**Hand-over after the visit: AC servo motor for hired robots**

The customer rents out handling robots and rebuilds them between hires. They need one AC servo motor, with position feedback, for the driven axes across their fleet: 3,000 a year. The axes have brakes of their own.

**Work.** 7.5 Nm continuous at standstill, 22.5 Nm for two seconds, and 2,400 W at 4,500 rpm. Slow moves must not show torque ripple. Hirers overload the machines, so the motor has to tell the drive when its winding gets too hot.

**Drive.** Theirs, in a cabinet: 400 V mains, 560 V bus, 9 A continuous, 30 A for two seconds. It reads a resolver or a digital encoder, and has a thermistor input.

**Surroundings.** 40 °C, no fan and no coolant, insulation to class F. Robots are hosed down after each hire: IP65.

**Fit.** To suit machines bored for IEC 60072 flange FF115: pilot Ø95 j6, 3 mm high, and four M8 bolts on a 115 mm circle, put in from the motor's side. Shaft end 19 k6 × 40, plain, with an M6 centre thread; clamping hubs are pushed on up to a shoulder level with the mounting face.

**Shaft load.** 600 N across the middle of the shaft end and 120 N along it. Bearings must last 12,000 hours at full load and speed, which is their overhaul interval.

**Room.** The body must stay inside a 110 mm square and within 160 mm behind the mounting face. Only the connectors may stand outside that, on one face, up to 100 mm from the shaft axis and 185 mm behind the mounting face. Mass up to 6.5 kg.

**Cables.** The robots' cables end in M23 × 1 plugs, 6-way for power and 12-way for signals. Depending on the robot they leave forward, to the rear or out to the side. Fitters must change that without rewiring.

**Us.** A medium-sized motor builder with machining, winding and test shops, and regular suppliers of forgings, plastics, castings, sheet work, rubber, pressings, profiles, sintered parts, circuit boards and heat treatment.

## Design

## What the brief asks of 160 mm

2,400 W at 4,500 rpm is 2,400 / 471 = 5.1 Nm, so standstill and full speed are separate heat cases. The 600 N acts 20 mm outside the mounting face. Heat leaves only through the casing and the mounting plate.

| Choice | Option | At the brief's limits | Result |
|---|---|---|---|
| Rotor | Induction | About 12 kPa of air-gap shear without a fan: 111 mm of stack even on the Ø60 bore that a 110 mm body allows, 192 mm of motor | Too long |
| | Magnets | 7.5 Nm on Ø53 × 76 is 22 kPa | Chosen |
| Winding | Overlapping coils | About 25 mm of end turns at each end, for 9 mm: 172 mm, even with the stack cut to 59 mm in a 110 mm body | Too long |
| | One coil per tooth | 157 mm | Chosen |
| Body | Die-cast, 111 long | A core with 1.8° of draft leaves up to 3.5 mm to turn out of the bore; the alloy conducts about 100 W/mK | Pores in the bore, poorer heat path |
| | Extruded sleeve, cast ends | No draft on the sleeve; about 200 W/mK | Chosen |
| Feedback | Encoder | Electronics usually stop at 115 °C; the casing nears 127 °C | Too hot |
| | Resolver | Only windings and iron | Chosen |
| Outlets | Straight sockets | 48.5 mm plus a 60 mm plug passes 100 mm | Too high |
| | Angled swivels | 48.5 + 41 = 89.5 mm | Chosen |

The length is flange 14, housing 111, rear shield 28 and cover 4. The casing is aluminium: about 1.2 kg, where iron would add 2.0 kg and take the motor past 6.5 kg.

## Torque, current and heat

Twelve slots and ten poles. Each tooth has 38 turns of 1.0 mm wire, and four coils in series make a phase of 152 turns. On 76 mm of stack I estimate 0.117 Wb of linked flux with warm magnets:

- Stall: 1.5 × 5 × 0.117 × 6.2 A × √2 = 7.7 Nm.
- Peak: 22 A would give 27 Nm without saturation. I count on 22.5 Nm.
- Speed: 5 × 471 rad/s × 0.117 × √1.5 = 337 V between lines. At 2,400 W the winding's own drop, with an estimated 5 mH a phase, makes it about 355 V, and 385 V while the magnets are cold and a tenth stronger. The bus can give 560 / √2 = 396 V.

I estimate that casing and plate shed 1.85 W/K, and that a coil lies 2.2 K/W above its tooth. At stall, 110 W of copper loss gives 110/1.85 + 110/12 × 2.2 = 80 K, as long as the shaft creeps and the phases share the loss. If it stands quite still at its worst angle, one phase takes two thirds of the loss, and its four coils reach 110/1.85 + 73/4 × 2.2 = 100 K. A 64 mm stack would need 7.3 A and 134 W there, and reach 132 K. At full speed, 160 W in all, 51 W of it in copper, gives 96 K. Class F allows 105 K.

## A rotor that turns smoothly

Cogging repeats every 360/60 = 6°. The rotor has two packs whose magnets stand 3° apart, so their ripples oppose each other. The keyway lies 1.5° off a pole, and the second pack is the same sheet turned over.

The magnets are glued on flats and wrapped in 0.2 mm of glass tape, which leaves a 0.5 mm gap. At full speed a magnet pulls with 0.0101 kg × 0.024 m × 471² = 54 N, or 0.1 MPa on its glue.

## Passing 22.5 Nm to the robot

The stack is at least 0.145 mm larger than its Ø90 seat. At 127 °C the aluminium grows away by 0.106 mm. The remaining 0.04 mm, with a 3.5 mm wall, presses with 2.4 MPa and holds about 350 Nm at a friction of 0.15. Four M5 screws at 5 Nm clamp the flange with 20 kN: 20 kN × 0.15 × 51 mm = 153 Nm.

Ball-ended pockets in the housing take the mounting bolts. An M8 × 25 with its head is 33 mm long and has 36 mm.

## Shaft and bearings

The bearing centres are 104 mm apart. The front one carries 600 × 139.5/104 = 805 N and the rear one 205 N. With 120 N pulling outward and about 100 N from the rear spring washer, the front one bears the equivalent of 0.56 × 805 + 1.9 × 220 = 869 N. A 6204 (13.5 kN) there lasts (13,500/869)³ × 10⁶ / (60 × 4,500) = 13,900 hours. It locates the shaft. A 6202 slides under a wave washer at the rear, so the warm shaft grows away from the load. Both are ordered with FKM seals, and with rings and grease for 150 °C, as common grease would age early at the casing's 127 °C.

The worst section is the Ø19 circlip groove: 25 MPa of bending and 17 MPa of torsion, 39 MPa together. Handbook notch factors of 5 in bending and 3 in torsion make that 153 MPa; turned C45 endures about 200 MPa of alternating stress.

The shaft's shoulder has a face only 0.35 mm wide, which would seat only hubs with a nearly sharp bore edge. So it lies 1 mm behind the mounting face, and a steel ring, 19 × 26 × 1, is pressed on before it. The ring has the sharp edge itself, and leaves a hub with a 1 mm bore chamfer 2.5 mm of face. The grinding relief takes only half the ring's width, so that the shaft centres the ring.

## Keeping 560 V off the casing

The winding keeps 3 mm of air or creepage to earthed metal. Liners stand 3 mm out of the stack. The flange's bearing hub tapers to Ø52 where it enters the end turns. Where two phases share a slot, the wedge carries a web between them.

## Pieces

| Piece | Material | Process and what it asks |
|---|---|---|
| Stator housing | Aluminium 6063-T6 | Extruded, turned, milled: one section throughout |
| Front flange, rear shield | Aluminium A380 | Die-cast, machined: draft, even walls; 3,000 a year carries the dies |
| Rear cover | Aluminium 5052-H32 | Laser-cut, milled |
| Shaft | Steel C45 | Turned, ground: centres, reliefs |
| Hub ring | Steel C45 | Turned, ground: bore edges left sharp |
| Stator sheets, 217 | M270-35A | Stamped; thin, as the flux alternates at 375 Hz |
| Rotor sheets, 152 | M400-50A | Stamped; the flux is steady |
| Slot liners | PPSU | Cut and folded hot |
| Slot and phase wedges | PPSU | Extruded, sawn |
| End insulators, wire guide | PPS-GF40 | Moulded: draft |
| Connection ring | FR5, the grade of FR4 for 155 °C | Circuit board |
| Balancing discs | Brass C360 | Turned; drilled to balance |
| Lead grommet | Silicone | Moulded |
| Cover gasket | Foam | Die-cut |
| Labels | PET | Die-cut |

Bought: magnets, wire, glass tape, bearings, circlips, seals, resolver, winding sensor, receptacles, plugs and fasteners.

## From 24 wire ends to two plugs

A moulded guide gathers the 24 coil ends into a ring-shaped board, which makes the series links and the star point. Three phase leads pass through a slit grommet to a socket beside the resolver. Resolver and thermistor leads go to a second socket on the other side. Each receptacle brings its own plug, which passes down the Ø16 hole below it. The earth lead goes straight to a lug on the rear shield. The lug's sleeve is rated for 150 °C, as the usual 125 °C lies 2 K below the estimated casing.

## Building and overhaul

1. Wind the stator, solder on the board, varnish, and drop it into the housing at 180 °C.
2. Build and balance the rotor, then press on the rear bearing by its inner ring.
3. Screw on the rear shield, with the leads laid into its grommet.
4. Fit the rotor to the flange, then the seal and the hub ring, and lower the whole into the stator; the Ø35 bearing passes the Ø53 bore.
5. Fit resolver and sockets from the open rear, and the receptacles from above; their plugs are latched through the rear. Set the resolver and close the cover.

A damaged receptacle's wiring is freed by taking off the cover, unlatching its plug and, for power, unscrewing the earth lug. Whether the snapped-in elbow comes out of its base unharmed is still to be tried. New bearings mean drawing the rotor; the hub ring, which has 1.5 mm of room behind it for a puller, and the seal come off first.

## Check against the brief

| Target | Verdict |
|---|---|
| 7.5 Nm continuous at standstill | To be tested; calculated to reach it even if the shaft stands quite still at its worst angle, with 100 K of the 105 K |
| 22.5 Nm, 2,400 W at 4,500 rpm | To be tested; 2,400 W by calculation. 22.5 Nm allows a sixth for saturation, which a field calculation has to confirm before release |
| 9 A, 30 A | 6.2 A by calculation, 22 A by estimate; to be tested |
| Class F at 40 °C | To be tested: 100 K of 105 K at 7.5 Nm on a locked shaft, 80 K with the shaft creeping, 96 K at full speed |
| Ripple | To be tested |
| Overheating signal | Met for slow overloads: a thermistor bead in each phase trips at 150 °C, and class F ends at 155 °C. How far the beads lag at 22 A is to be tested, and the drive's current limit set to suit |
| IP65 | To be tested |
| Flange, bolts, shaft end | Met: pilot Ø95 × 3, four Ø9 holes on 115 mm, shaft end Ø19 × 40 with M6; the hub ring seats hubs with a bore chamfer of 1 mm on 2.5 mm of face |
| 12,000 hours | To be tested: 13,900 by calculation, but even high-temperature grease may set a shorter life at 127 °C, which is to be worked out with the bearing maker |
| 110 mm square, 160 mm | Met: 98 and 157 mm |
| Connectors 100 and 185 mm | Met by the motor's own connectors: 89.5 mm, and 180 mm at the worst angle of the swivel. With a 60 mm cable plug on and turned rearward, 185 mm is missed; the buyer is to say whether those robots have room for it |
| 6.5 kg | Estimated at 6.1 kg; to be weighed |
| M23 plugs | Met: M23 × 1, with 6 power and 12 signal contacts |
| Cable directions | Forward, rearward, and each to its own side: met. Both to the same side: missed, as the elbows meet; the buyer is to say whether any robot needs it |
| 3,000 a year | Not shown: it means about 12 each working day, and the hours for winding, soldering and balancing are still to be added up |

Weak spots:

- The winding has only 5 K in reserve at 7.5 Nm on a locked shaft, and that by estimate; 7.5 Nm is not available continuously at full speed. The 1.85 W/K and 2.2 K/W must be measured before the stack's length is fixed.
- At full speed and load, cold magnets leave about 11 V of the bus's 396 V. Low mains then holds the speed back until the motor is warm. The buyer is to name the lowest mains, and the winding needs fewer turns to suit; the drive has the current for it.
- The connection ring lies beside a winding at 140 °C and needs a life test. Plain FR4 is good for about 130 °C, so the board is of FR5, rated for 155 °C.
- The 16 A phase plugs see 22 A for two seconds, and one contact up to 31 A if the shaft stands still. Unless their maker allows that at 127 °C, they need larger contacts.
- The casing at 127 °C burns at a touch. Where people can reach it, the robot needs an open guard, and the heat test must be run with it on.

Open points, none of them in the model below yet:

- Before release: the sums, tests and answers asked for above, and the guard. How open it must be for the winding to stay within class F is to be worked out.
- Before the rear shield's die is cut: the buyer's two answers on the cables.

design.py (build123d, millimetres) builds the pieces and their assembly, and ends with product, the parts list, where each made piece names the folder of its shop programs. Its other words: bodies: what moves as one, the first standing still; joins: how the copies of a body hold; joints: a tree, each at 0 in the pose drawn; holds_by: the pair that keeps a setting, or hand, or load; flexible: thin and springy; cables: drawn only; order: each copy with the way it comes from, and how far; show: about six seconds of the product at work; stands: false if it is held, hung or bolted down; mounted: what a wall, door or bench holds; hosted: borne by the machine named in part_of; part_of: the larger machine; in_place: wound, tied or threaded where it sits; yearly: how many are made in a year; spec: the ratings, loads, sizes and flows of such a product; drives: what moves each axis. Part 1 of 2:

FILE: design.py
"""AC servo motor, frame 097: 7.5 Nm at stall, 4500 rpm on a 560 V bus, twelve slots, ten poles, resolver, two M23 receptacles.

Every piece on the axis is built with z toward the shaft end and y toward the receptacles; a station (..._Z) is measured from the mounting face.
"""

import functools
import math

from build123d import *


# Mounting flange: IEC 60072 FF115, pilot 95 j6, four M8 bolts
FLANGE_W = 98
FLANGE_T = 14
FLANGE_CORNER_D = 130
PILOT_D = 95
PILOT_H = 3
PILOT_INNER_D = 90
MOUNT_PCD = 115
MOUNT_HOLE_D = 9
AXIS_H = FLANGE_W / 2
EDGE = 0.5

# Body
BODY_W = 97
BODY_CORNER_D = 118
GROOVE_AT = 22
GROOVE_W = 8
GROOVE_DEPTH = 1
GROOVE_SLOPE = 0.4
GROOVE_R = 0.4
HOUSING_L = 111
SEAM = 0.3
RELIEF_D = 111
RELIEF_L = 70
RELIEF_R = 12
POCKET_D = 20
POCKET_PCD = 119
POCKET_L = 31
SHIELD_L = 28
SHIELD_DRAFT = 0.75  # the die wants this much on the outside
COVER_T = 4
HOUSING_Z = -FLANGE_T
SHIELD_Z = HOUSING_Z - HOUSING_L
COVER_Z = SHIELD_Z - SHIELD_L

# The cover seats metal on metal, and squeezes a sponge gasket in a groove by a third; it fits and seals either way up
GASKET = (3.4, 1.5)  # width, thickness
GASKET_GROOVE = (4, 1)  # width, depth
GASKET_OUT = 0.5
GASKET_R = 2.5

# Labels
LABEL_T = 0.15
RATING_LABEL = (38, 14)
RATING_LABEL_AT = (-132.5, -2)
WARNING_SIDE = 25
WARNING_AT = (-22, 3)

# Spigots and their O-rings
FRONT_REGISTER_D = 88
REAR_REGISTER_D = 92
REAR_REGISTER_L = 10
SPIGOT_L = 4.5
SPIGOT_PLAY = 0.02
SPIGOT_WALL = 3.5
CORD = 1.5
RING_GROOVE_W = 2
RING_GROOVE_DEPTH = 1.15
RING_AT = 2.2
FRONT_RING_D = 85
REAR_RING_D = 89

# Casing screws and dowels
FRONT_SCREWS = [(x, y) for x in (-28, 28) for y in (-42.5, 42.5)]
REAR_PCD = 103
SHIELD_SCREW_L = 16
SCREW_SEAT = 5.5
SCREW_HOLE_D = 5.5
COUNTERBORE_D = 9.5
COVER_SCREWS = [(x, y) for x in (-43.5, 43.5) for y in (-26.5, 26.5)]
COVER_SCREW_L = 10
COVER_HOLE_D = 3.4
COVER_SINK_D = 6.8
FRONT_DOWEL_AT = (21, -44.5)
REAR_DOWEL_AT = (43.5, -26.5)  # in the solid corner of the rear shield, 3 mm from the sealed room
DOWEL_D = 3
DOWEL_L = 8
DOWEL_OUT = 3
DOWEL_SEAT = 5.5
DOWEL_SLIP_D = 3.1
DOWEL_DEPTH = 4.5
# Tapped holes: thread, pitch, depth of the thread, depth of the drill
SHIELD_TAP = (5, 0.8, 12.5, 15)
COVER_TAP = (3, 0.5, 7, 9)
BASE_TAP = (3, 0.5, 5.5, 6.3)
CLAMP_TAP = (3, 0.5, 8.5, 10.5)
EARTH_TAP = (4, 0.7, 8, 10.5)
SHAFT_TAP = (6, 1, 16, 20)

# Die castings
STOCK = 0.5
CORE_DRAFT = 1.8
CAST_R = 1.5
ROOT_R = 0.6
WEB_T = 4
RIB_T = 3
HUB_D = 55
HUB_END_Z = -26
HUB_TAPER = (52, 17)  # diameter at its end, degrees: it keeps over 3 mm of air to the end turns
FLANGE_RIBS = 8
FLANGE_RIB_H = 3.5
SEAL_BOSS_D = 43
FLANGE_POCKETS = [(x, y) for x in (-43, 43) for y in (-27.5, 27.5)]
FLANGE_POCKET_D = 6
CAVITY_W = 87
CAVITY_TOP = 41
CAVITY_CORNER = [(43.5, 20.5), (37, 25), (26, 36)]
SCREW_POCKET = (17, 9.5)
BOSS_D = 43
BOSS_H = 10.5
BOSS_HOLE_D = 26
SEAT_H = 7
SHIELD_RIBS = 3
SHIELD_RIB_H = 6
WINDOW_R = 32
WINDOW_W = 13
WINDOW_ARC = (46, 88)
WINDOW_DRAFT = 5
GROMMET_LIP = 1.5
GROMMET_SQUEEZE = 1
GROMMET_SLIT = 1.2
POST_D = 7
CLAMP_R = 22
EARTH_POST_D = 8
EARTH_AT = (0, -35)
EARTH_H = 13

# Bearings (bore, outside, width, outside of the inner ring, bore of the outer ring, ball), seal and circlips
FRONT_BEARING = (20, 47, 14, 28.6, 29.2, 7.9)
REAR_BEARING = (15, 35, 11, 21.4, 22, 6)
BALL_PLAY = 0.02
FRONT_BEARING_Z = -8.5
REAR_BEARING_Z = -114
ABUTMENT_D = 41
RING_RELIEF = 0.5
SEAL_D = 35
SEAL_W = 5
SEAL_Z = -1.5  # seal and boss lie behind the shaft's shoulder, so that a hub runs clear of them
SEAL_BACK_Z = SEAL_Z - SEAL_W
SEAL_STOP_D = 32
BORE_CLIP = (49.5, 1.75, 1.85)  # DIN 472 for 47: groove, thickness, width of the groove
SHAFT_CLIP = (19, 1.2, 1.3)  # DIN 471 for 20
WAVE_ROOM = 2
WAVES = 3
WAVE_WASHER = (28, 34, 0.5, 2.2)  # bore, outside, strip, height as drawn; 3 when free

# Stator
SLOTS = 12
SHEET_T = 0.35  # over its varnish
SHEETS = 217
STACK_L = SHEETS * SHEET_T  # each pack is stacked to its length within 0.25, by a sheet more or less; the stator's rear end is free, and the rotor has 2 mm to spare
STACK_Z = -32
STACK_MID_Z = STACK_Z - STACK_L / 2
STACK_END_Z = STACK_Z - STACK_L
STATOR_D = 90
SHRINK = 0.18
INDEX_NOTCH = (44.6, 240, 3)  # radius, angle, diameter: the shrinking fixture clocks the stack by it, and the housing by its dowel hole
STATOR_BORE = 53
TOOTH_W = 7
SHOE_AT = 28.3
SHOE_TIP_AT = 27
YOKE_AT = 39.5
SLOT_OPENING = 3
SLOT_R = 0.5
PEGS = 4
PEG_R = 42
PEG_HOLE_D = 2
PEG_PRESS = 0.06
PEG_L = 3.5
# The winding keeps 3 mm of air or of creepage to earthed metal, for the 560 V bus
LINER_T = 0.25
LINER_OUT = 3
LINER_LIP = 2.8  # past the tip of the shoe
WEDGE_OUT = 6.5
WEDGE_BACK = (4.25, 5.8)  # it bears on a coil from and to so far from the middle of the tooth
WEDGE_PLAY = 0.08
WEDGE_WEB = (0.8, 40.3)  # thickness, radius of its end
INSULATOR_D = 87.4
FOOT_W = 6.9
FOOT_H = 3.1
SADDLE_H = 4.3
SADDLE_R = 1.2
MOULD_DRAFT = 1
INNER_WALL = (27.2, 29.55, 8.2, 7.4)  # from, to, width, height
OUTER_WALL = (39.5, 41.3, 9.3)  # from, to, height
WIRE_D = 1
WIRE_PITCH = 1.07
LAYER_PITCH = 0.93
COIL_AT = 29.6
COIL_LAYERS = (3, 3, 4, 4, 4, 5, 5, 5, 5)  # turns above each other from the shoe to the yoke: 38 in all
COIL_ENDS = [(37.7, -3.5), (37.7, 3.5)]
GUIDE = (52, 85, 1.5)  # bore, outside, thickness
GUIDE_RIM = (1, 1.8)  # width, height
GUIDE_Z = STACK_END_Z - OUTER_WALL[2]
FUNNEL = (1.2, 3.4)  # throat, mouth
BOARD_PEG = (40.4, 1.4, 3)  # radius, diameter, height
BOARD_D = 83
COIL_HOLE_D = 1.3
FEED_HOLE_D = 1.9
BOARD_BORE = 50
BOARD_T = 1.6
BOARD_Z = GUIDE_Z - GUIDE[2]
FEED_R = 31
FEED_ANGLES = {"U": 76, "V": 62, "W": 48}  # the sequence U, V, W turns the shaft clockwise, seen from its end: IEC 60034-8
SENSOR_ANGLES = (105, 225, 345)  # between the two coils of a pair, in U, V and W
SENSOR_R = 31.6
SENSOR = (2.2, 8)  # diameter and length of a bead
SENSOR_SLEEVE = (0.4, 11)  # wall, length
SENSOR_Z = STACK_END_Z - 2
SENSOR_EXIT = (29.6, 102)  # radius and angle at which its leads pass the connection ring, 5.5 mm from any copper
SENSOR_NOTCH = (5, 10)  # its width in the connection ring, and in the wire guide

# Rotor
POLES = 10
STAGGER = 3
CORE_SHEET_T = 0.5  # over its varnish
CORE_SHEETS = 152
CORE_L = CORE_SHEETS * CORE_SHEET_T
CORE_END_Z = STACK_Z - CORE_L
CORE_AF = 45.6
CORE_HOLES = (5, 34, 5.5)  # count, pitch circle, diameter
MAGNET_T = 3
MAGNET_W = 13.4
MAGNET_EDGE = 1.6
MAGNET_CROWN = 10
LOCATOR_H = 0.6
BAND_T = 0.2
DISC_D = 50
DISC_T = 4
CORE_SEAT_D = 22
DISC_PRESS = 0.07  # the brass discs stay tight on a hot rotor
CORE_GLUE_PLAY = 0.05
CORE_BORE = CORE_SEAT_D + DISC_PRESS + CORE_GLUE_PLAY
KEY = (6, 6, 70)  # DIN 6885 A
KEYSEAT_DEPTH = 3.5
KEYWAY_DEPTH = 2.8

# Resolver, size 15
RESOLVER_D = 36.8
RESOLVER_L = 16
RESOLVER_SEAT_D = 36.85
RESOLVER_ROTOR_D = 20
RESOLVER_BORE = 9.52
RESOLVER_Z = -130
RESOLVER_END_Z = RESOLVER_Z - RESOLVER_L
OUTLET = (-8, 20.5, -12.5)
CLAMP_WASHER = (3.2, 9, 1)
CLAMP_GAP = 0.2  # the resolver stands proud of the posts, so that the washers bear on it
LOCK_WASHER = (8.4, 13, 0.8)
TIE_AT = (-25, 0, -145)
TIE_W = 2.5

# Plugs in the rear room, one on each side of the resolver; a plug passes the hole under its receptacle
SOCKET = (7.6, 18, 15.2)  # thickness, length, width
SOCKET_AT = (38.3, 1, -143.5)  # the middle of its mouth
SOCKET_EAR = (8, 13, 2)  # its screw lies this far inward and this far behind the mouth; thickness
PLUG = (5.6, 9, 13.2)  # thickness, length of the nose and of the grip, width
PLUG_KEY = 1.5
PLUG_PLAY = 0.1
LATCH = (0.8, 12, 4, 0.5)  # thickness, length, width, barb
POWER_WAYS = [(0, z) for z in (4.2, 0, -4.2)]
SIGNAL_WAYS = [(x, z) for z in (-4.5, -1.5, 1.5, 4.5) for x in (-1.3, 1.3)]
LEAD_LANE = 25  # the leads run down beside the resolver, and loop into the socket from below

# Earth terminal
LUG_T = 0.8
LUG_BARREL = (6.5, 11.5, 1.7, 1.8)  # from, to, height of its axis, radius
LUG_ANGLE = 10
SLEEVE = (8, 16.5, 0.4)  # from, to, wall
EARTH_WASHER = (4.3, 8, 0.5)

# Shaft: IEC 60072 end, 19 k6 x 40, with a DIN 332 centre thread M6
SHAFT_D = 19
SHAFT_L = 40
SHAFT_CHAMFER = 1
SHOULDER_LEAD = (0.15, 0.6)  # a slender lead-in for seal and bearing leaves a face for the hub ring
HUB_RING = (SHAFT_D, 26, 1)  # bore, outside, width; its front is level with the mounting face
SHOULDER_Z = -HUB_RING[2]
FIT_K = 0.01
COLLAR_D = 26
REAR_COLLAR_D = 19
NECK_D = 13
RESOLVER_JOURNAL_D = 9.5
NUT_THREAD = (8, 1)
THREAD_RELIEF = (6.6, 2)
UNDERCUT = (0.25, 1.5)  # depth and width of the grinding reliefs
SHAFT_END_Z = -151.5
SHAFT_CENTRE_D = 8.8
REAR_CENTRE_D = 3

# M23 x 1 angled receptacles: x toward the mouth and z up, from the seat on the rear shield
RECEPTACLE_Z = -138.5
RECEPTACLE_PITCH = 31
BASE_W = 25
BASE_GASKET_T = 0.5
BASE_GAP = 0.4
BASE_HOLES = 19.8
EAR_H = 3.3
BLOCK_H = 10.5
BASE_H = 13.8
NECK_BORE = 19
LEAD_HOLE_D = 16
SWIVEL_RING_H = 10.5
SNAP_RING_H = 6.5
ELBOW_D = 25.5
ELBOW_AXIS_H = 27.3
ELBOW_H = 41
ELBOW_BACK = -14.7
ELBOW_FRONT = 21.5
CHEEK = [(-9.5, 33.5), (-6, 33.5), (2, 24.5)]  # its upper edge
FLUTES = [(21, -1), (34, -5), (47, -6), (64, -3.5)]  # degrees from the top, rear end
ELBOW_BORE = 20.4
THREAD_D = 23
THREAD_FROM = 27
THREAD_TURNS = 11
MOUTH = 40
BARREL_RING_AT = 25.5
INSERT_AT = (16, 27)
POWER_PINS = [(0, 0), *((5.7 * math.cos(math.radians(72 * k)), 5.7 * math.sin(math.radians(72 * k))) for k in range(5))]
SIGNAL_PINS = [(r * math.sin(2 * math.pi * k / n), r * math.cos(2 * math.pi * k / n)) for r, n in ((6.2, 9), (2.2, 3)) for k in range(n)]
PIN_TAIL = 12
POWER_LEAD_D = 2.2  # 1.5 mm2
SIGNAL_LEAD_D = 0.9  # 0.14 mm2
SENSOR_LEAD_D = 1.2  # PTFE in glass-silicone sleeving
POWER_BEND = 10
SIGNAL_BEND = 8
SWIVEL = [-13, 209]  # from touching its neighbour with the barrel, round to touching it from behind

ON_FLOOR = (Align.CENTER, Align.CENTER, Align.MIN)
HANGING = (Align.CENTER, Align.CENTER, Align.MAX)


def polar(r, degrees):
    return (r * math.cos(math.radians(degrees)), r * math.sin(math.radians(degrees)))


def lean(depth, degrees=CORE_DRAFT):
    return depth * math.tan(math.radians(degrees))


def mirrored(half):
    return [*half, *[(x, -y) for x, y in reversed(half) if abs(y) > 1e-9]]


CORNERS = (45, 135, 225, 315)
MOUNT_HOLES = [polar(MOUNT_PCD / 2, a) for a in CORNERS]
REAR_SCREWS = [polar(REAR_PCD / 2, a) for a in CORNERS]
CLAMP_SCREWS = [polar(CLAMP_R, a) for a in (30, 150, 270)]
RECEPTACLES_X = (-RECEPTACLE_PITCH / 2, RECEPTACLE_PITCH / 2)
BASE_SCREWS = [(x * BASE_HOLES / 2, y * BASE_HOLES / 2) for x in (-1, 1) for y in (-1, 1)]
SOCKET_SCREWS = [(side * (SOCKET_AT[0] - SOCKET_EAR[0]), SOCKET_AT[1] - SOCKET_EAR[1]) for side in (1, -1)]
INDEX_AT = polar(*INDEX_NOTCH[:2])
TOOTH_ANGLES = [360 * (k - 1) / SLOTS for k in range(SLOTS)]
PEG_ANGLES = [360 * k / PEGS for k in range(PEGS)]
RELIEF_END = RELIEF_L + math.sqrt(RELIEF_R**2 - (RELIEF_R - (BODY_CORNER_D - RELIEF_D) / 2) ** 2)
COVER_INSET = lean(SHIELD_L, SHIELD_DRAFT)
BEARING_FLOOR = REAR_BEARING_Z - REAR_BEARING[2] - WAVE_ROOM - SHIELD_Z
RESOLVER_FLOOR = RESOLVER_Z - SHIELD_Z
WEB_BACK = STOCK - WEB_T
KEY_Z = STACK_Z - CORE_L / 2


def turned(points):
    """A solid of revolution about z from (radius, z) corners; a third number rounds a corner."""
    with BuildPart() as body:
        with BuildSketch(Plane.XZ) as section:
            Polygon(*[point[:2] for point in points], align=None)
            for r, z, round_by in (point for point in points if len(point) > 2):
                fillet(section.vertices().sort_by_distance((r, z))[0], round_by)
        revolve(axis=Axis.Z)
    return body.part


def drilled(d, depth):
    """A blind hole down from z = 0, with the point of a carbide drill."""
    return turned([(0, 0), (d / 2, 0), (d / 2, -depth), (0, -depth - lean(d / 2, 20))])


def tapped(d, pitch, thread, depth):
    """A blind tapped hole down from z = 0."""
    core = (d - pitch) / 2
    return turned([(0, 0), (d / 2, 0), (d / 2, -thread), (core, -thread), (core, -depth), (0, -depth - lean(core, 20))])


def core_pin(d, depth):
    """A cored pocket with its floor, d across, at z = 0."""
    return turned([(0, 0), (d / 2, 0, 1), (d / 2 + lean(depth, 3), depth), (0, depth)])


def inside_corners(part):
    """The edges at which two faces meet in a sharp notch."""
    normals = {}
    for face in part.faces():
        for edge in face.edges():
            normals.setdefault(edge, []).append(face.normal_at(edge @ 0.5))
    return [edge for edge, n in normals.items() if len(n) == 2 and n[0].cross(n[1]).dot(edge % 0.5) < -0.4]


def underside(z):
    """Places a hole that is drilled toward +z from the face at z."""
    return lambda x, y: Location((x, y, z), (180, 0, 0))


def body_outline(inset=0.0, top=None):
    """The body's section: a square with round corners and two shallow grooves in each of its left and right sides."""
    half = BODY_W / 2 - inset
    top = half if top is None else top
    floor, mouth = half - GROOVE_DEPTH, GROOVE_W / 2 + GROOVE_SLOPE / 2 + inset
    with BuildSketch() as outline:
        with Locations((0, (top - half) / 2)):
            Rectangle(2 * half, half + top)
        Circle(BODY_CORNER_D / 2 - inset, mode=Mode.INTERSECT)
        for side in (-1, 1):
            with Locations((0, -GROOVE_AT), (0, GROOVE_AT)):
                corners = [(half, -mouth), (half, mouth), (floor, mouth - GROOVE_SLOPE), (floor, GROOVE_SLOPE - mouth)]
                Polygon(*[(side * x, side * y) for x, y in corners], align=None, mode=Mode.SUBTRACT)
        fillet([v for v in outline.vertices() if abs(v.Y) < GROOVE_AT + GROOVE_W], GROOVE_R)
    return outline.sketch


def cover_outline():
    with BuildSketch() as outline:
        Rectangle(BODY_W - 2 * COVER_INSET, BODY_W - 2 * COVER_INSET)
        Circle(BODY_CORNER_D / 2 - COVER_INSET, mode=Mode.INTERSECT)
    return outline.sketch


def spigot(register, face, way):
    """The turned outline of a spigot that stands on the face at z, from its root to its tip, and that of its O-ring groove."""
    r, tip = (register - SPIGOT_PLAY) / 2, face + way * SPIGOT_L
    floor = register / 2 - RING_GROOVE_DEPTH
    near, far = (face + way * (RING_AT + s * RING_GROOVE_W / 2) for s in (-1, 1))
    return [(r, face), (r, tip - way * EDGE), (r - EDGE, tip)], [(floor, near), (r + 1, near), (r + 1, far), (floor, far)]


# Casing

FLANGE_BORE = [
    (SEAL_D / 2 + EDGE, SEAL_Z), (SEAL_D / 2, SEAL_Z - EDGE), (SEAL_D / 2, SEAL_BACK_Z), (SEAL_STOP_D / 2, SEAL_BACK_Z),
    (SEAL_STOP_D / 2, FRONT_BEARING_Z + RING_RELIEF), (ABUTMENT_D / 2 - RING_RELIEF, FRONT_BEARING_Z + RING_RELIEF), (ABUTMENT_D / 2, FRONT_BEARING_Z),
    (FRONT_BEARING[1] / 2, FRONT_BEARING_Z), (FRONT_BEARING[1] / 2, HUB_END_Z + EDGE), (FRONT_BEARING[1] / 2 + EDGE, HUB_END_Z)]
BORE_CLIP_Z = FRONT_BEARING_Z - FRONT_BEARING[2]
HUB_CONE = [(HUB_TAPER[0] / 2 + lean(up, HUB_TAPER[1]), HUB_END_Z + up) for up in (0, 6.5)]


@functools.cache
def flange_casting():
    parting, tip, hub_end = -FLANGE_T - STOCK, -FLANGE_T - SPIGOT_L - STOCK, HUB_END_Z - STOCK
    rim, hub, dish = FRONT_REGISTER_D / 2 - SPIGOT_WALL, HUB_D / 2, parting + WEB_T
    bearing, seal, stop, floor = FRONT_BEARING[1] / 2 - STOCK, SEAL_D / 2 - STOCK, SEAL_STOP_D / 2 - STOCK, FRONT_BEARING_Z - STOCK
    with BuildPart() as casting:
        with BuildSketch(Plane.XY.offset(parting)):
            Rectangle(FLANGE_W + 3 * STOCK, FLANGE_W + 3 * STOCK)
            Circle(FLANGE_CORNER_D / 2 + 1.5 * STOCK, mode=Mode.INTERSECT)
        extrude(amount=STOCK - parting, taper=1.5)
        add(turned([(0, STOCK), (PILOT_D / 2 + 1.5 * STOCK, STOCK), (PILOT_D / 2 + STOCK, PILOT_H + STOCK), (0, PILOT_H + STOCK)]))
        # The back: spigot, hub and the ribs between them
        inside = FRONT_REGISTER_D / 2 - 1
        add(turned([(inside, parting), (FRONT_REGISTER_D / 2 + 1.5 * STOCK, parting), (FRONT_REGISTER_D / 2 + STOCK, tip), (rim, tip), (rim - lean(SPIGOT_L, 4), parting, CAST_R),
                    (hub + lean(parting - hub_end), parting, CAST_R), (hub, hub_end), (0, hub_end), (0, dish), (inside, dish)]))
        with BuildSketch(Plane.XY.offset(parting)):
            with PolarLocations((hub + rim) / 2, FLANGE_RIBS):
                Rectangle(rim - hub + 2, RIB_T)
        extrude(amount=-FLANGE_RIB_H, taper=5)
        fillet(casting.edges(Select.NEW), ROOT_R)
        # The front: a dish round the seal's boss
        outer = PILOT_INNER_D / 2
        add(turned([(0, PILOT_H + STOCK), (outer, PILOT_H + STOCK), (outer - lean(PILOT_H - dish, 2.5), dish, CAST_R), (hub + EDGE, dish, CAST_R), (hub, SEAL_BACK_Z, 2 * CAST_R),
                    (SEAL_BOSS_D / 2 + EDGE, SEAL_Z - SEAL_W / 2, CAST_R), (SEAL_BOSS_D / 2, SEAL_Z), (0, SEAL_Z)]), mode=Mode.SUBTRACT)
        # Cored: the bores, the bolt holes, the screws' counterbores, and pockets that the housing covers
        add(turned([(0, SEAL_Z), (seal, SEAL_Z), (seal - lean(SEAL_W, 4), SEAL_BACK_Z + STOCK, STOCK), (stop, SEAL_BACK_Z + STOCK), (stop - lean(3, 5), floor),
                    (bearing - lean(floor - hub_end, 2.5), floor, STOCK), (bearing, hub_end), (0, hub_end)]), mode=Mode.SUBTRACT)
        with Locations(*[(x, y, parting) for x, y in MOUNT_HOLES]):
            Cone(MOUNT_HOLE_D / 2 - 1.5 * STOCK, MOUNT_HOLE_D / 2 - STOCK / 2, STOCK - parting, align=ON_FLOOR, mode=Mode.SUBTRACT)
        with Locations(*[(x, y, SCREW_SEAT - FLANGE_T + STOCK) for x, y in FRONT_SCREWS]):
            add(core_pin(COUNTERBORE_D - 1.6, PILOT_H + FLANGE_T - SCREW_SEAT), mode=Mode.SUBTRACT)
        with Locations(*[underside(-WEB_T)(*at) for at in FLANGE_POCKETS]):
            add(core_pin(FLANGE_POCKET_D, -WEB_T - parting), mode=Mode.SUBTRACT)
    return casting.part


def make_front_flange():
    corner, far = FLANGE_CORNER_D / 2, FLANGE_CORNER_D
    root, groove = spigot(FRONT_REGISTER_D, -FLANGE_T, -1)
    tip, rim = root[-1][1], FRONT_REGISTER_D / 2 - SPIGOT_WALL - 1
    with BuildPart() as flange:
        add(flange_casting())
        # Turned: pilot, mounting face, corners, joint face and spigot
        add(turned([(rim, PILOT_H), (PILOT_D / 2 - EDGE, PILOT_H), (PILOT_D / 2, PILOT_H - EDGE), (PILOT_D / 2, 0), (corner - EDGE, 0), (corner, -EDGE),
                    (corner, EDGE - FLANGE_T), (corner - EDGE, -FLANGE_T), *root, (rim, tip), (rim, tip - 1),
                    (far, tip - 1), (far, PILOT_H + 1), (rim, PILOT_H + 1)]), mode=Mode.SUBTRACT)
        add(turned(groove), mode=Mode.SUBTRACT)
        # Seal seat, bearing seat, the hub's tapered end and the circlip groove
        add(turned([(0, SEAL_Z), *FLANGE_BORE, *HUB_CONE, (HUB_CONE[1][0], HUB_END_Z - 1), (0, HUB_END_Z - 1)]), mode=Mode.SUBTRACT)
        with Locations((0, 0, BORE_CLIP_Z)):
            Cylinder(BORE_CLIP[0] / 2, BORE_CLIP[2], align=HANGING, mode=Mode.SUBTRACT)
        # Milled: the four flats and the holes
        Box(FLANGE_W, FLANGE_W, far, mode=Mode.INTERSECT)
        with Locations(*MOUNT_HOLES):
            CounterSinkHole(MOUNT_HOLE_D / 2, MOUNT_HOLE_D / 2 + EDGE, counter_sink_angle=90)
        with Locations(*[(x, y, SCREW_SEAT - FLANGE_T) for x, y in FRONT_SCREWS]):
            Cylinder(COUNTERBORE_D / 2, FLANGE_T, align=ON_FLOOR, mode=Mode.SUBTRACT)
            Cylinder(SCREW_HOLE_D / 2, SCREW_SEAT, align=HANGING, mode=Mode.SUBTRACT)
        with Locations(underside(-FLANGE_T)(*FRONT_DOWEL_AT)):
            add(drilled(DOWEL_SLIP_D, DOWEL_DEPTH), mode=Mode.SUBTRACT)
    return flange.part


HOUSING_BORE = [
    (REAR_REGISTER_D / 2 + EDGE, -HOUSING_L), (REAR_REGISTER_D / 2, 1 - HOUSING_L), (REAR_REGISTER_D / 2, REAR_REGISTER_L - HOUSING_L),
    (STATOR_D / 2, REAR_REGISTER_L + 1 - HOUSING_L), (STATOR_D / 2, STACK_Z - HOUSING_Z), (FRONT_REGISTER_D / 2, STACK_Z - HOUSING_Z),
    (FRONT_REGISTER_D / 2, -1), (FRONT_REGISTER_D / 2 + EDGE, 0)]


def make_stator_housing():
    relief, corner = RELIEF_D / 2, BODY_CORNER_D / 2
    with BuildPart() as housing:
        with BuildSketch():
            add(body_outline())
        extrude(amount=-HOUSING_L)
        # Turned: the relief of the corners, the seam's chamfer and the stepped bore
        with BuildSketch(Plane.XZ):
            with BuildLine():
                Polyline((corner, -RELIEF_END), (corner + 1, -RELIEF_END), (corner + 1, 0), (relief - SEAM, 0), (relief, -SEAM), (relief, -RELIEF_L))
                TangentArc((relief, -RELIEF_L), (corner, -RELIEF_END), tangent=(0, -1))
            make_face()
            Polygon((corner - SEAM, -HOUSING_L), (corner + SEAM, -HOUSING_L), (corner + SEAM, 2 * SEAM - HOUSING_L), align=None)
        revolve(axis=Axis.Z, mode=Mode.SUBTRACT)
        add(turned([(0, -HOUSING_L), *HOUSING_BORE, (0, 0)]), mode=Mode.SUBTRACT)
        # Ball-ended pockets for the heads of the mounting bolts
        with Locations(*[(*polar(POCKET_PCD / 2, a), -POCKET_L) for a in CORNERS]):
            Sphere(POCKET_D / 2, mode=Mode.SUBTRACT)
            Cylinder(POCKET_D / 2, POCKET_L, align=ON_FLOOR, mode=Mode.SUBTRACT)
        with Locations(*FRONT_SCREWS, *[underside(-HOUSING_L)(*at) for at in REAR_SCREWS]):
            add(tapped(*SHIELD_TAP), mode=Mode.SUBTRACT)
        with Locations(Location(FRONT_DOWEL_AT), underside(-HOUSING_L)(*REAR_DOWEL_AT)):
            add(drilled(DOWEL_D - 0.2, DOWEL_SEAT + 0.6), mode=Mode.SUBTRACT)
            CounterSinkHole(DOWEL_D / 2, DOWEL_D / 2 + SEAM, DOWEL_SEAT, 90)
    return housing.part


def cavity_outline(inset, corner_r=CAST_R + 1, top=CAVITY_TOP):
    """The section of the resolver's room, round the screw towers and the cover's bosses."""
    tower = CAVITY_CORNER[-1][0]
    right = [(tower, -CAVITY_W / 2), *[(x, -y) for x, y in reversed(CAVITY_CORNER)], *CAVITY_CORNER, (tower, top)]
    with BuildSketch() as room:
        Polygon(*right, *[(-x, y) for x, y in reversed(right)], align=None)
        if inset:
            offset(amount=-inset, kind=Kind.INTERSECTION)
        fillet(room.vertices(), corner_r)
    return room.sketch


def gasket_path():
    """Runs on the rim of the resolver's room, inside all screw holes and pockets, and is the same at the top as at the bottom."""
    return cavity_outline(-GASKET_OUT, GASKET_R, CAVITY_W / 2)


def gasket_band(width):
    with BuildSketch() as band:
        add(offset(gasket_path(), width / 2, mode=Mode.PRIVATE))
        add(offset(gasket_path(), -width / 2, mode=Mode.PRIVATE), mode=Mode.SUBTRACT)
    return band.sketch


SHIELD_BEARING_BORE = [(REAR_BEARING[1] / 2 + EDGE, BOSS_H), (REAR_BEARING[1] / 2, BOSS_H - EDGE), (REAR_BEARING[1] / 2, BEARING_FLOOR), (BOSS_HOLE_D / 2, BEARING_FLOOR)]
SEAT_END = RESOLVER_FLOOR - SEAT_H
POST_END = RESOLVER_END_Z + CLAMP_GAP - SHIELD_Z
SOCKET_POST_END = SOCKET_AT[2] + SOCKET_EAR[2] / 2 - SHIELD_Z
# The posts: place, diameter, end, thread
POSTS = [*[(at, POST_D, POST_END, CLAMP_TAP) for at in CLAMP_SCREWS], *[(at, POST_D, SOCKET_POST_END, CLAMP_TAP) for at in SOCKET_SCREWS],
         (EARTH_AT, EARTH_POST_D, -EARTH_H, EARTH_TAP)]


@functools.cache
def shield_casting():
    back, tip, rim = -SHIELD_L - STOCK, SPIGOT_L + STOCK, REAR_REGISTER_D / 2 - SPIGOT_WALL
    with BuildPart() as casting:
        with BuildSketch(Plane.XY.offset(STOCK)):
            add(body_outline(-lean(STOCK, SHIELD_DRAFT), BODY_W / 2 + 1.5 * STOCK))
        with BuildSketch(Plane.XY.offset(back)):
            add(body_outline(lean(-back, SHIELD_DRAFT), BODY_W / 2 + STOCK / 2))
        loft(ruled=True)
        with BuildPart(mode=Mode.SUBTRACT) as room:
            for z in (back, WEB_BACK):
                with BuildSketch(Plane.XY.offset(z)):
                    add(cavity_outline(lean(z - back)))
            loft(ruled=True)
            fillet(room.edges().group_by(Axis.Z)[-1], CAST_R)
        # Toward the rotor: spigot and bearing boss
        root = REAR_REGISTER_D / 2 + 1.5 * STOCK
        add(turned([(0, 0), (root, 0), (root, STOCK), (REAR_REGISTER_D / 2 + STOCK, tip), (rim, tip), (rim - lean(SPIGOT_L, 4), STOCK, 1),
                    (BOSS_D / 2 + lean(BOSS_H), STOCK, CAST_R), (BOSS_D / 2, BOSS_H + STOCK), (0, BOSS_H + STOCK)]))
        # Toward the cover: resolver seat, posts and ribs
        for at, d, end in [((0, 0), BOSS_D, SEAT_END), *[(at, d, end - STOCK) for at, d, end, _ in POSTS]]:
            with Locations((*at, end)):
                Cone(d / 2, d / 2 + lean(WEB_BACK - end), WEB_BACK - end, align=ON_FLOOR)
        with BuildSketch(Plane.XY.offset(WEB_BACK)):
            with PolarLocations((BOSS_D + CAVITY_W) / 4, SHIELD_RIBS, start_angle=180, angular_range=180, endpoint=True):
                Rectangle((CAVITY_W - BOSS_D) / 2 + 4, RIB_T)
        extrude(amount=-SHIELD_RIB_H, taper=3)
        # Cored: window for the leads, screw pockets, both bores
        with BuildSketch(Plane.XY.offset(STOCK)):
            SlotArc(CenterArc((0, 0), WINDOW_R, *WINDOW_ARC), WINDOW_W)
        extrude(amount=-WEB_T - CAST_R, taper=-WINDOW_DRAFT, mode=Mode.SUBTRACT)
        with BuildSketch(Plane.XY.offset(-SCREW_SEAT)):
            with PolarLocations(REAR_PCD / 2, len(CORNERS), start_angle=CORNERS[0]):
                SlotOverall(*SCREW_POCKET, rotation=90)
        extrude(amount=back + SCREW_SEAT, taper=-1.5, mode=Mode.SUBTRACT)
        with Locations(*[(x, y, STOCK) for x, y in REAR_SCREWS]):
            Cone(SCREW_HOLE_D / 2 + 0.3, SCREW_HOLE_D / 2, SCREW_SEAT + STOCK, align=HANGING, mode=Mode.SUBTRACT)
        bearing, seat, floor = REAR_BEARING[1] / 2 - STOCK, RESOLVER_SEAT_D / 2 - STOCK, BEARING_FLOOR + STOCK
        add(turned([(0, BOSS_H + STOCK), (bearing, BOSS_H + STOCK), (bearing - lean(BOSS_H - floor, 3), floor, STOCK), (BOSS_HOLE_D / 2, floor),
                    (BOSS_HOLE_D / 2 + lean(4, 5), RESOLVER_FLOOR - STOCK), (seat - lean(SEAT_H, 4), RESOLVER_FLOOR - STOCK, STOCK),
                    (seat, SEAT_END), (0, SEAT_END)]), mode=Mode.SUBTRACT)
        fillet([edge for edge in inside_corners(casting.part) if math.hypot((edge @ 0.5).X, (edge @ 0.5).Y) < CAVITY_W / 2], ROOT_R)
    return casting.part


def make_rear_shield():
    root, groove = spigot(REAR_REGISTER_D, 0, 1)
    rim, far, seat = REAR_REGISTER_D / 2 - SPIGOT_WALL - 1, BODY_CORNER_D, RESOLVER_SEAT_D / 2
    corner, rear_corner = BODY_CORNER_D / 2, BODY_CORNER_D / 2 - COVER_INSET
    with BuildPart() as shield:
        add(shield_casting())
        # Turned from the front: joint face, spigot and bearing seat
        add(turned([(far, -SEAM - 1), (corner + 1, -SEAM - 1), (corner - SEAM, 0), *root, (rim, SPIGOT_L), (rim, SPIGOT_L + 1), (far, SPIGOT_L + 1)]), mode=Mode.SUBTRACT)
        add(turned(groove), mode=Mode.SUBTRACT)
        add(turned([(0, BOSS_H + 1), (BOSS_D, BOSS_H + 1), (BOSS_D, BOSS_H), *SHIELD_BEARING_BORE, (0, BEARING_FLOOR)]), mode=Mode.SUBTRACT)
        # Turned from the back: cover face and resolver seat
        add(turned([(0, -SHIELD_L), (rear_corner - SEAM, -SHIELD_L), (rear_corner + 1, SEAM + 1 - SHIELD_L), (rear_corner + 1, -SHIELD_L - 1), (0, -SHIELD_L - 1)]), mode=Mode.SUBTRACT)
        add(turned([(0, RESOLVER_FLOOR), (seat, RESOLVER_FLOOR), (seat, POST_END + EDGE), (seat + 1, POST_END - 1.5), (0, POST_END - 1.5)]), mode=Mode.SUBTRACT)
        # Milled: the posts' ends, and the holes along the axis
        for at, _, end, tap in POSTS:
            with Locations(underside(end)(*at)):
                Cylinder(EARTH_POST_D / 2 + 1, 1, align=ON_FLOOR, mode=Mode.SUBTRACT)
                add(tapped(*tap), mode=Mode.SUBTRACT)
        with Locations(*[underside(-SHIELD_L)(*at) for at in COVER_SCREWS]):
            add(tapped(*COVER_TAP), mode=Mode.SUBTRACT)
        with Locations(REAR_DOWEL_AT):
            add(drilled(DOWEL_SLIP_D, DOWEL_DEPTH), mode=Mode.SUBTRACT)
        # Milled: the seat of the receptacles, with four M3 on a square of 19.8 for each
        with Locations(Plane((0, BODY_W / 2, RECEPTACLE_Z - SHIELD_Z), x_dir=(1, 0, 0), z_dir=(0, 1, 0)).location):
            Box(far, far, 2, align=ON_FLOOR, mode=Mode.SUBTRACT)
            with Locations(*[(x, 0) for x in RECEPTACLES_X]):
                add(turned([(0, 0), (LEAD_HOLE_D / 2 + EDGE, 0), (LEAD_HOLE_D / 2, -EDGE), (LEAD_HOLE_D / 2, CAVITY_TOP - BODY_W / 2 - 2),
                            (0, CAVITY_TOP - BODY_W / 2 - 2)]), mode=Mode.SUBTRACT)
                with Locations(*BASE_SCREWS):
                    add(tapped(*BASE_TAP), mode=Mode.SUBTRACT)
    return shield.part


def make_lead_grommet():
    """Takes the leads sideways through its slits, is squeezed into the window of the rear shield, grips them and keeps them off the casting's edge"""
    with BuildPart() as grommet:
        with BuildSketch():
            SlotArc(CenterArc((0, 0), WINDOW_R, *WINDOW_ARC), WINDOW_W + 2 * GROMMET_LIP)
        extrude(amount=GROMMET_LIP)
        with BuildSketch():
            SlotArc(CenterArc((0, 0), WINDOW_R, *WINDOW_ARC), WINDOW_W + GROMMET_SQUEEZE)
        extrude(amount=-WEB_T, taper=1)
        for r, angle, d in [*[(FEED_R, angle, POWER_LEAD_D) for angle in FEED_ANGLES.values()], (*SENSOR_EXIT, 2 * SENSOR_LEAD_D)]:
            with Locations(Location(polar(r, angle), angle)):
                Hole(d / 2)
                Box(WINDOW_W, GROMMET_SLIT, 3 * WEB_T, align=(Align.MAX, Align.CENTER, Align.CENTER), mode=Mode.SUBTRACT)
    return grommet.part


def make_rear_cover():
    with BuildPart() as cover:
        with BuildSketch():
            add(cover_outline())
        extrude(amount=-COVER_T)
        chamfer(cover.edges().group_by(Axis.Z)[0], EDGE)
        with Locations(*[underside(-COVER_T)(*at) for at in COVER_SCREWS]):
            CounterSinkHole(COVER_HOLE_D / 2, COVER_SINK_D / 2, counter_sink_angle=90)
        extrude(gasket_band(GASKET_GROOVE[0]), amount=GASKET_GROOVE[1], dir=(0, 0, -1), mode=Mode.SUBTRACT)
    return cover.part


def make_cover_gasket():
    with BuildPart() as gasket:
        extrude(gasket_band(GASKET[0]), amount=GASKET[1], dir=(0, 0, 1))
    return gasket.part


def make_rating_label():
    with BuildPart() as label:
        with BuildSketch():
            RectangleRounded(*RATING_LABEL, 1.5)
        extrude(amount=LABEL_T)
    return label.part


def make_warning_label():
    with BuildPart() as label:
        with BuildSketch() as triangle:
            RegularPolygon(WARNING_SIDE / math.sqrt(3), 3, rotation=180)
            fillet(triangle.vertices(), 1)
        extrude(amount=LABEL_T)
    return label.part


# Receptacles: bought; the base is screwed on, and the wired elbow snaps into it

ALONG_MOUTH = Plane((0, 0, ELBOW_AXIS_H), x_dir=(0, 1, 0), z_dir=(1, 0, 0))


def make_receptacle_base():
    neck = NECK_BORE / 2
    with BuildPart() as base:
        with BuildSketch(Plane.XY.offset(BASE_GAP)):
            RectangleRounded(BASE_W, BASE_W, 1)
        extrude(amount=BLOCK_H - BASE_GAP)
        chamfer(base.edges().group_by(Axis.Z)[-1], EDGE)
        with Locations((0, 0, BLOCK_H)):
            Cylinder(BASE_W / 2 - 0.7, BASE_H - BLOCK_H, align=ON_FLOOR)
        with Locations(*[(-5.2, y * (BASE_W / 2 - 1.5), BLOCK_H - 1) for y in (-1, 1)]):
            Box(2.4, 3, BASE_H - BLOCK_H + 1, align=ON_FLOOR)
        with BuildSketch(Plane.XY.offset(EAR_H)):
            with Locations(*[(x + math.copysign(3, x), y + math.copysign(3, y)) for x, y in BASE_SCREWS]):
                RectangleRounded(12.4, 12.4, 3.2)
        extrude(amount=BASE_H, mode=Mode.SUBTRACT)
        with Locations(*BASE_SCREWS):
            Hole(1.6)
        add(turned([(0, 0), (LEAD_HOLE_D / 2, 0), (LEAD_HOLE_D / 2, EAR_H), (neck, EAR_H), (neck, BASE_H - EDGE), (neck + EDGE, BASE_H), (0, BASE_H)]), mode=Mode.SUBTRACT)
        with Locations((0, 0, SNAP_RING_H)):
            Cylinder(neck + 0.6, 1.1, mode=Mode.SUBTRACT)
    return base.part


def make_base_gasket():
    with BuildPart() as gasket:
        with BuildSketch():
            RectangleRounded(BASE_W, BASE_W, 1)
            Circle(LEAD_HOLE_D / 2 + EDGE, mode=Mode.SUBTRACT)
            with Locations(*BASE_SCREWS):
                Circle(1.6, mode=Mode.SUBTRACT)
        extrude(amount=BASE_GASKET_T)
    return gasket.part


def make_elbow():
    r, foot, neck = ELBOW_D / 2, BASE_H + 0.1, NECK_BORE / 2 - 0.05
    with BuildPart() as elbow:
        with Locations(ALONG_MOUTH.location):
            add(turned([(0, ELBOW_BACK), (r - 1, ELBOW_BACK), (r - 0.2, ELBOW_FRONT - 2), (r + 0.2, ELBOW_FRONT - 1.6),
                        (r + 0.2, ELBOW_FRONT - EDGE), (r - 0.3, ELBOW_FRONT), (0, ELBOW_FRONT)]))
        add(turned([(0, foot), (r - 1, foot), (r - 0.6, foot + EDGE), (r - 0.6, ELBOW_AXIS_H - 3), (r - 4, ELBOW_AXIS_H + 1), (0, ELBOW_AXIS_H + 1)]))
        # The cheeks, which stand out with a sloping ledge, and the back that narrows to a spine
        with BuildPart():
            with BuildSketch(Plane.XZ):
                Polygon((ELBOW_BACK, foot + 0.4), (-11.5, foot + 0.4), (-8, 20.5), *CHEEK[::-1], (ELBOW_BACK, CHEEK[0][1]), align=None)
            extrude(amount=r, both=True)
            with BuildSketch():
                Polygon(*mirrored([(ELBOW_BACK, 1.8 - r), (CHEEK[1][0], 0.4 - r), (CHEEK[2][0], 0.35 - r)]), align=None)
            extrude(amount=ELBOW_H, mode=Mode.INTERSECT)
        with BuildSketch():
            side = [(ELBOW_BACK, 3.5), (-12, 5.5), (CHEEK[0][0], r - 1.6), (-7, r + 1), (MOUTH, r + 1)]
            Polygon(*mirrored(side), align=None)
        extrude(amount=ELBOW_H, mode=Mode.INTERSECT)
        # The crest along the top, the hood at its rear end, and four flutes on each shoulder
        with BuildSketch(Plane.XY.offset(ELBOW_H - 4)):
            Polygon((ELBOW_BACK, -3.5), (-5, -3.5), (-2, -2.2), (ELBOW_FRONT - 2, -2.2), (ELBOW_FRONT - 2, 2.2), (-2, 2.2), (-5, 3.5), (ELBOW_BACK, 3.5), align=None)
        extrude(amount=3.6, taper=5)
        with BuildPart():
            with BuildSketch(Plane.YZ.offset(ELBOW_BACK)):
                Polygon((-7.5, ELBOW_H - 5.5), (7.5, ELBOW_H - 5.5), (3.3, ELBOW_H - 0.6), (-3.3, ELBOW_H - 0.6), align=None)
            extrude(amount=-ELBOW_BACK)
            with BuildSketch(Plane.XZ):
                Polygon((ELBOW_BACK, ELBOW_H - 5.5), (1, ELBOW_H - 5.5), (-6, ELBOW_H), (ELBOW_BACK, ELBOW_H), align=None)
            extrude(amount=r, both=True, mode=Mode.INTERSECT)
            with BuildSketch():
                Polygon(*mirrored(side), align=None)
            extrude(amount=ELBOW_H, mode=Mode.INTERSECT)
        for angle, start in FLUTES:
            for way in (-1, 1):
                with BuildSketch(Plane(Location((0, 0, ELBOW_AXIS_H), (way * angle, 0, 0)) * Location((0, 0, r - 1.05), (0, -1.4, 0)))):
                    with Locations(((start + ELBOW_FRONT - 3.5) / 2, 0)):
                        SlotOverall(ELBOW_FRONT - 3.5 - start, 1.5)
                extrude(amount=2, mode=Mode.SUBTRACT)
        # The neck that swivels in the base, with grooves for its O-ring and snap ring, and the way for the leads
        add(turned([(0, EAR_H + 0.5), (neck - EDGE, EAR_H + 0.5), (neck, EAR_H + 1), (neck, foot), (0, foot)]))
        for height, width, depth in ((SWIVEL_RING_H, 1.4, 0.72), (SNAP_RING_H, 1.1, 1)):
            add(turned([(neck - depth, height - width / 2), (neck, height - width / 2), (neck, height + width / 2), (neck - depth, height + width / 2)]), mode=Mode.SUBTRACT)
        add(turned([(0, 0), (7.5, 0), (7.5, foot + 1), (9, foot + 3), (9, ELBOW_AXIS_H), (0, ELBOW_AXIS_H)]), mode=Mode.SUBTRACT)
        with Locations(ALONG_MOUTH.location):
            add(turned([(0, -11), (5, -11), (9.2, -6), (9.7, INSERT_AT[0]), (ELBOW_BORE / 2 + 1, INSERT_AT[0]),
                        (ELBOW_BORE / 2 + 1, ELBOW_FRONT), (0, ELBOW_FRONT)]), mode=Mode.SUBTRACT)
    return elbow.part

def make_barrel():
    """M23 x 1 for the plug's coupling nut, with the flats of the quick lock. z runs toward the mouth."""
    r, bore = THREAD_D / 2, ELBOW_BORE / 2
    ridges = [(r - depth, THREAD_FROM + k + at) for k in range(THREAD_TURNS) for depth, at in ((0.55, 0.05), (0, 0.4), (0, 0.6), (0.55, 0.95))]
    with BuildPart() as barrel:
        add(turned([(bore, INSERT_AT[0]), (bore + 1, INSERT_AT[0]), (bore + 1, ELBOW_FRONT), (r + 0.3, ELBOW_FRONT), (r + 0.3, BARREL_RING_AT - 0.9),
                    (r - 0.6, BARREL_RING_AT - 0.9), (r - 0.6, BARREL_RING_AT + 0.9), (r, BARREL_RING_AT + 0.9), *ridges,
                    (r - 0.35, MOUTH - 1.7), (r - 0.35, MOUTH - 0.3), (r - 0.6, MOUTH), (bore, MOUTH)]))
        with Locations((0, 0, THREAD_FROM)):
            with PolarLocations(r + 0.4, 6):
                Box(2, 8, THREAD_TURNS, align=ON_FLOOR, mode=Mode.SUBTRACT)
        with Locations((0, bore, MOUTH)):
            Box(0.9, 0.9, 6, rotation=(0, 0, 45), align=HANGING, mode=Mode.SUBTRACT)
    return barrel.part


def contact_insert(pins, tail_d, sleeve_end):
    """The insulator, with a sleeve along the barrel and the key that the plug finds."""
    r = ELBOW_BORE / 2
    with BuildPart() as insert:
        add(turned([(0, INSERT_AT[0]), (r, INSERT_AT[0]), (r, sleeve_end), (r - 0.7, sleeve_end), (r - 0.7, INSERT_AT[1]), (0, INSERT_AT[1])]))
        with Locations((0, 1 - r, INSERT_AT[1])):
            Box(1.5, 1.4, sleeve_end - INSERT_AT[1], align=ON_FLOOR)
        with Locations(*[(x, y, INSERT_AT[1]) for x, y in pins]):
            Hole(tail_d / 2)
    return insert.part


def make_power_insert():
    return contact_insert(POWER_PINS, 3, MOUTH - 0.5)


def make_signal_insert():
    return contact_insert(SIGNAL_PINS, 1.8, MOUTH - 1.5)


def contact(d, tail_d, tip):
    with BuildPart() as pin:
        add(turned([(0, PIN_TAIL), (tail_d / 2, PIN_TAIL), (tail_d / 2, INSERT_AT[1]), (d / 2, INSERT_AT[1]), (d / 2, tip), (0, tip)]))
        fillet(pin.edges().group_by(Axis.Z)[-1], 0.4 * d)
    return pin.part


def make_power_contact():
    return contact(2, 3, MOUTH - 0.5)


def make_signal_contact():
    return contact(1, 1.8, MOUTH - 1)


def o_ring(bore, cord):
    with BuildPart() as ring:
        Torus((bore + cord) / 2, cord / 2)
    return ring.part


def make_snap_ring():
    with BuildPart() as ring:
        with BuildSketch(Plane.XZ):
            with Locations((NECK_BORE / 2 + 0.05, 0)):
                Rectangle(1, 1)
        revolve(axis=Axis.Z, revolution_arc=335)
    return ring.part


# Screws, as their standards give them


def screw(d, length, head, socket, socket_depth):
    with BuildPart() as part:
        add(turned([(0, -length), (0.38 * d, -length), (d / 2, 0.12 * d - length), *head, (0, head[-1][1])]))
        with BuildSketch(Plane.XY.offset(head[-1][1])):
            if socket:
                RegularPolygon(socket / 2, 6, major_radius=False)
            else:
                Rectangle(d, d / 4)
                Rectangle(d / 4, d)
        extrude(amount=-socket_depth, mode=Mode.SUBTRACT)
    return part.part


def make_shield_screw():
    return screw(5, SHIELD_SCREW_L, [(2.5, 0), (4.25, 0), (4.25, 4.5), (3.85, 5)], 4, 2.75)


def make_cover_screw():
    return screw(3, COVER_SCREW_L, [(1.5, -1.86), (3.36, 0)], 2, 1.3)


def make_pan_screw():
    return screw(3, 8, [(1.5, 0), (2.8, 0), (2.8, 1.1), (2.4, 1.9), (1.6, 2.4)], None, 1.3)


def make_earth_screw():
    return screw(4, 8, [(2, 0), (4, 0), (4, 1.4), (3.4, 2.5), (2.45, 3.1)], None, 1.7)


# Stator

HALF_SLOT = 180 / SLOTS


def beside_tooth(u, v):
    """A point u along a tooth and v off its middle, seen from the slot beside it, which lies along x."""
    point = Vector(u, v).rotate(Axis.Z, -HALF_SLOT)
    return (point.X, point.Y)


SHOE_W = 2 * (lean(SHOE_TIP_AT, HALF_SLOT) - SLOT_OPENING / 2 / math.cos(math.radians(HALF_SLOT)))
SLOT_HALF = [beside_tooth(SHOE_TIP_AT, SHOE_W / 2), beside_tooth(SHOE_AT, TOOTH_W / 2), beside_tooth(YOKE_AT, TOOTH_W / 2), beside_tooth(YOKE_AT, lean(YOKE_AT, HALF_SLOT))]
SLOT = mirrored([(STATOR_BORE / 2 - 1.5, -SLOT_OPENING / 2), *SLOT_HALF])
LIP_END = Vector(SLOT_HALF[1]) + (Vector(SLOT_HALF[0]) - Vector(SLOT_HALF[1])).normalized() * LINER_LIP
LINER_PATH = mirrored([(LIP_END.X, LIP_END.Y), *SLOT_HALF[1:]])
LINER_L = STACK_L + 2 * LINER_OUT
WEDGE_L = STACK_L + 2 * WEDGE_OUT


def make_stator_sheet():
    """Electrical steel, insulated and bonded by its baked varnish."""
    with BuildPart() as sheet:
        with BuildSketch():
            Circle((STATOR_D + SHRINK) / 2)
            Circle(STATOR_BORE / 2, mode=Mode.SUBTRACT)
            with BuildSketch(mode=Mode.PRIVATE) as slot:
                Polygon(*SLOT, align=None)
                fillet([v for v in slot.vertices() if abs(v.Y) > SLOT_OPENING or v.X > YOKE_AT], SLOT_R)
            with PolarLocations(0, SLOTS, start_angle=HALF_SLOT):
                add(slot.sketch, mode=Mode.SUBTRACT)
            with PolarLocations(PEG_R, PEGS):
                Circle(PEG_HOLE_D / 2, mode=Mode.SUBTRACT)
            with Locations(INDEX_AT):
                Circle(INDEX_NOTCH[2] / 2, mode=Mode.SUBTRACT)
        extrude(amount=-SHEET_T)
    return sheet.part


def make_slot_liner():
    with BuildPart() as liner:
        with BuildSketch(Plane.XY.offset(-LINER_L / 2)):
            with BuildLine():
                FilletPolyline(*LINER_PATH, radius=SLOT_R)
                offset(amount=LINER_T, side=Side.LEFT)
            make_face()
        extrude(amount=LINER_L, dir=(0, 0, 1))
    return liner.part


def wedge_section(web):
    """Fills the slot's mouth, from the lips of the liner to the first turns of both coils. With a web, it parts the coils down to the yoke."""
    flank = (SHOE_AT - SHOE_TIP_AT) / (SHOE_W - TOOTH_W) * 2
    on_lip = lambda v: beside_tooth(SHOE_AT - (v - TOOTH_W / 2) * flank + (LINER_T + WEDGE_PLAY) * math.hypot(1, flank), v)
    back, (thickness, end) = COIL_AT - WEDGE_PLAY, WEDGE_WEB
    half = [on_lip(SHOE_W / 2 + 0.5), on_lip(WEDGE_BACK[0]), *(beside_tooth(back, v) for v in WEDGE_BACK)]
    root = half[-1][0] + 0.5
    with BuildSketch() as section:
        Polygon(*mirrored([*half, (root, -thickness / 2), (end, -thickness / 2)] if web else half), align=None)
        fillet(section.vertices(), 0.2)
    return section.sketch


def make_slot_wedge():
    """Closes a slot between two coils of one phase."""
    with BuildPart() as wedge:
        extrude(wedge_section(web=False), amount=WEDGE_L / 2, both=True)
    return wedge.part


def make_phase_wedge():
    """Closes a slot in which two phases meet, and stands between them."""
    with BuildPart() as wedge:
        extrude(wedge_section(web=True), amount=WEDGE_L / 2, both=True)
    return wedge.part


def make_end_insulator():
    """One ring covers an end of the stack, at z = 0, with its pegs pressed into the yoke. Each coil is wound over a saddle, between the walls."""
    inner_from, inner_to, inner_w, inner_h = INNER_WALL
    outer_from, outer_to, outer_h = OUTER_WALL
    arm, peg = mirrored([(inner_from, -FOOT_W / 2), (outer_from + 1, -FOOT_W / 2)]), (PEG_HOLE_D + PEG_PRESS) / 2
    with BuildPart(mode=Mode.PRIVATE) as tooth:
        with BuildSketch(Plane.XY.offset(FOOT_H)):
            Polygon(*arm, align=None)
        extrude(amount=-FOOT_H, taper=MOULD_DRAFT)
        with BuildSketch(Plane.YZ.offset(inner_to - EDGE)) as saddle:
            with Locations((0, FOOT_H)):
                Rectangle(TOOTH_W + 2 * LINER_T, SADDLE_H - FOOT_H, align=(Align.CENTER, Align.MIN))
            fillet(saddle.vertices().group_by(Axis.Y)[-1], SADDLE_R - 0.01)
        extrude(amount=outer_from - inner_to + 2 * EDGE)
        with BuildSketch(Plane.XY.offset(FOOT_H)):
            with Locations(((inner_from + inner_to) / 2, 0)):
                Rectangle(inner_to - inner_from, inner_w)
        extrude(amount=inner_h - FOOT_H, taper=MOULD_DRAFT)
        with BuildSketch():
            with Locations(((inner_to + outer_from) / 2 - EDGE, 0)):
                RectangleRounded(outer_from - inner_to, TOOTH_W - 3, 1)
        extrude(amount=SADDLE_H - 1.6, taper=10, mode=Mode.SUBTRACT)
    with BuildPart() as insulator:
        # The foot on the yoke, and the wall on it; both follow the twelve floors of the slots
        Cone(INSULATOR_D / 2 - lean(FOOT_H, MOULD_DRAFT), INSULATOR_D / 2, FOOT_H, align=ON_FLOOR)
        with BuildSketch(Plane.XY.offset(FOOT_H)):
            RegularPolygon(outer_to, SLOTS, major_radius=False, rotation=HALF_SLOT)
        extrude(amount=outer_h - FOOT_H, taper=MOULD_DRAFT)
        for depth in (outer_h - FOOT_H, -FOOT_H):
            with BuildSketch(Plane.XY.offset(FOOT_H)):
                RegularPolygon(outer_from, SLOTS, major_radius=False, rotation=HALF_SLOT)
            extrude(amount=depth, taper=-MOULD_DRAFT, mode=Mode.SUBTRACT)
        with PolarLocations(0, SLOTS):
            add(tooth.part)
        with PolarLocations(PEG_R, PEGS):
            add(turned([(0, 0), (peg, 0), (peg, 1 - PEG_L), (peg - 0.25, -PEG_L), (0, -PEG_L)]))
        with Locations(*[(*polar(BOARD_PEG[0], a), outer_h) for a in PEG_ANGLES]):
            Cone(BOARD_PEG[1] / 2, BOARD_PEG[1] / 2 - 0.1, BOARD_PEG[2], align=ON_FLOOR)
    return insulator.part
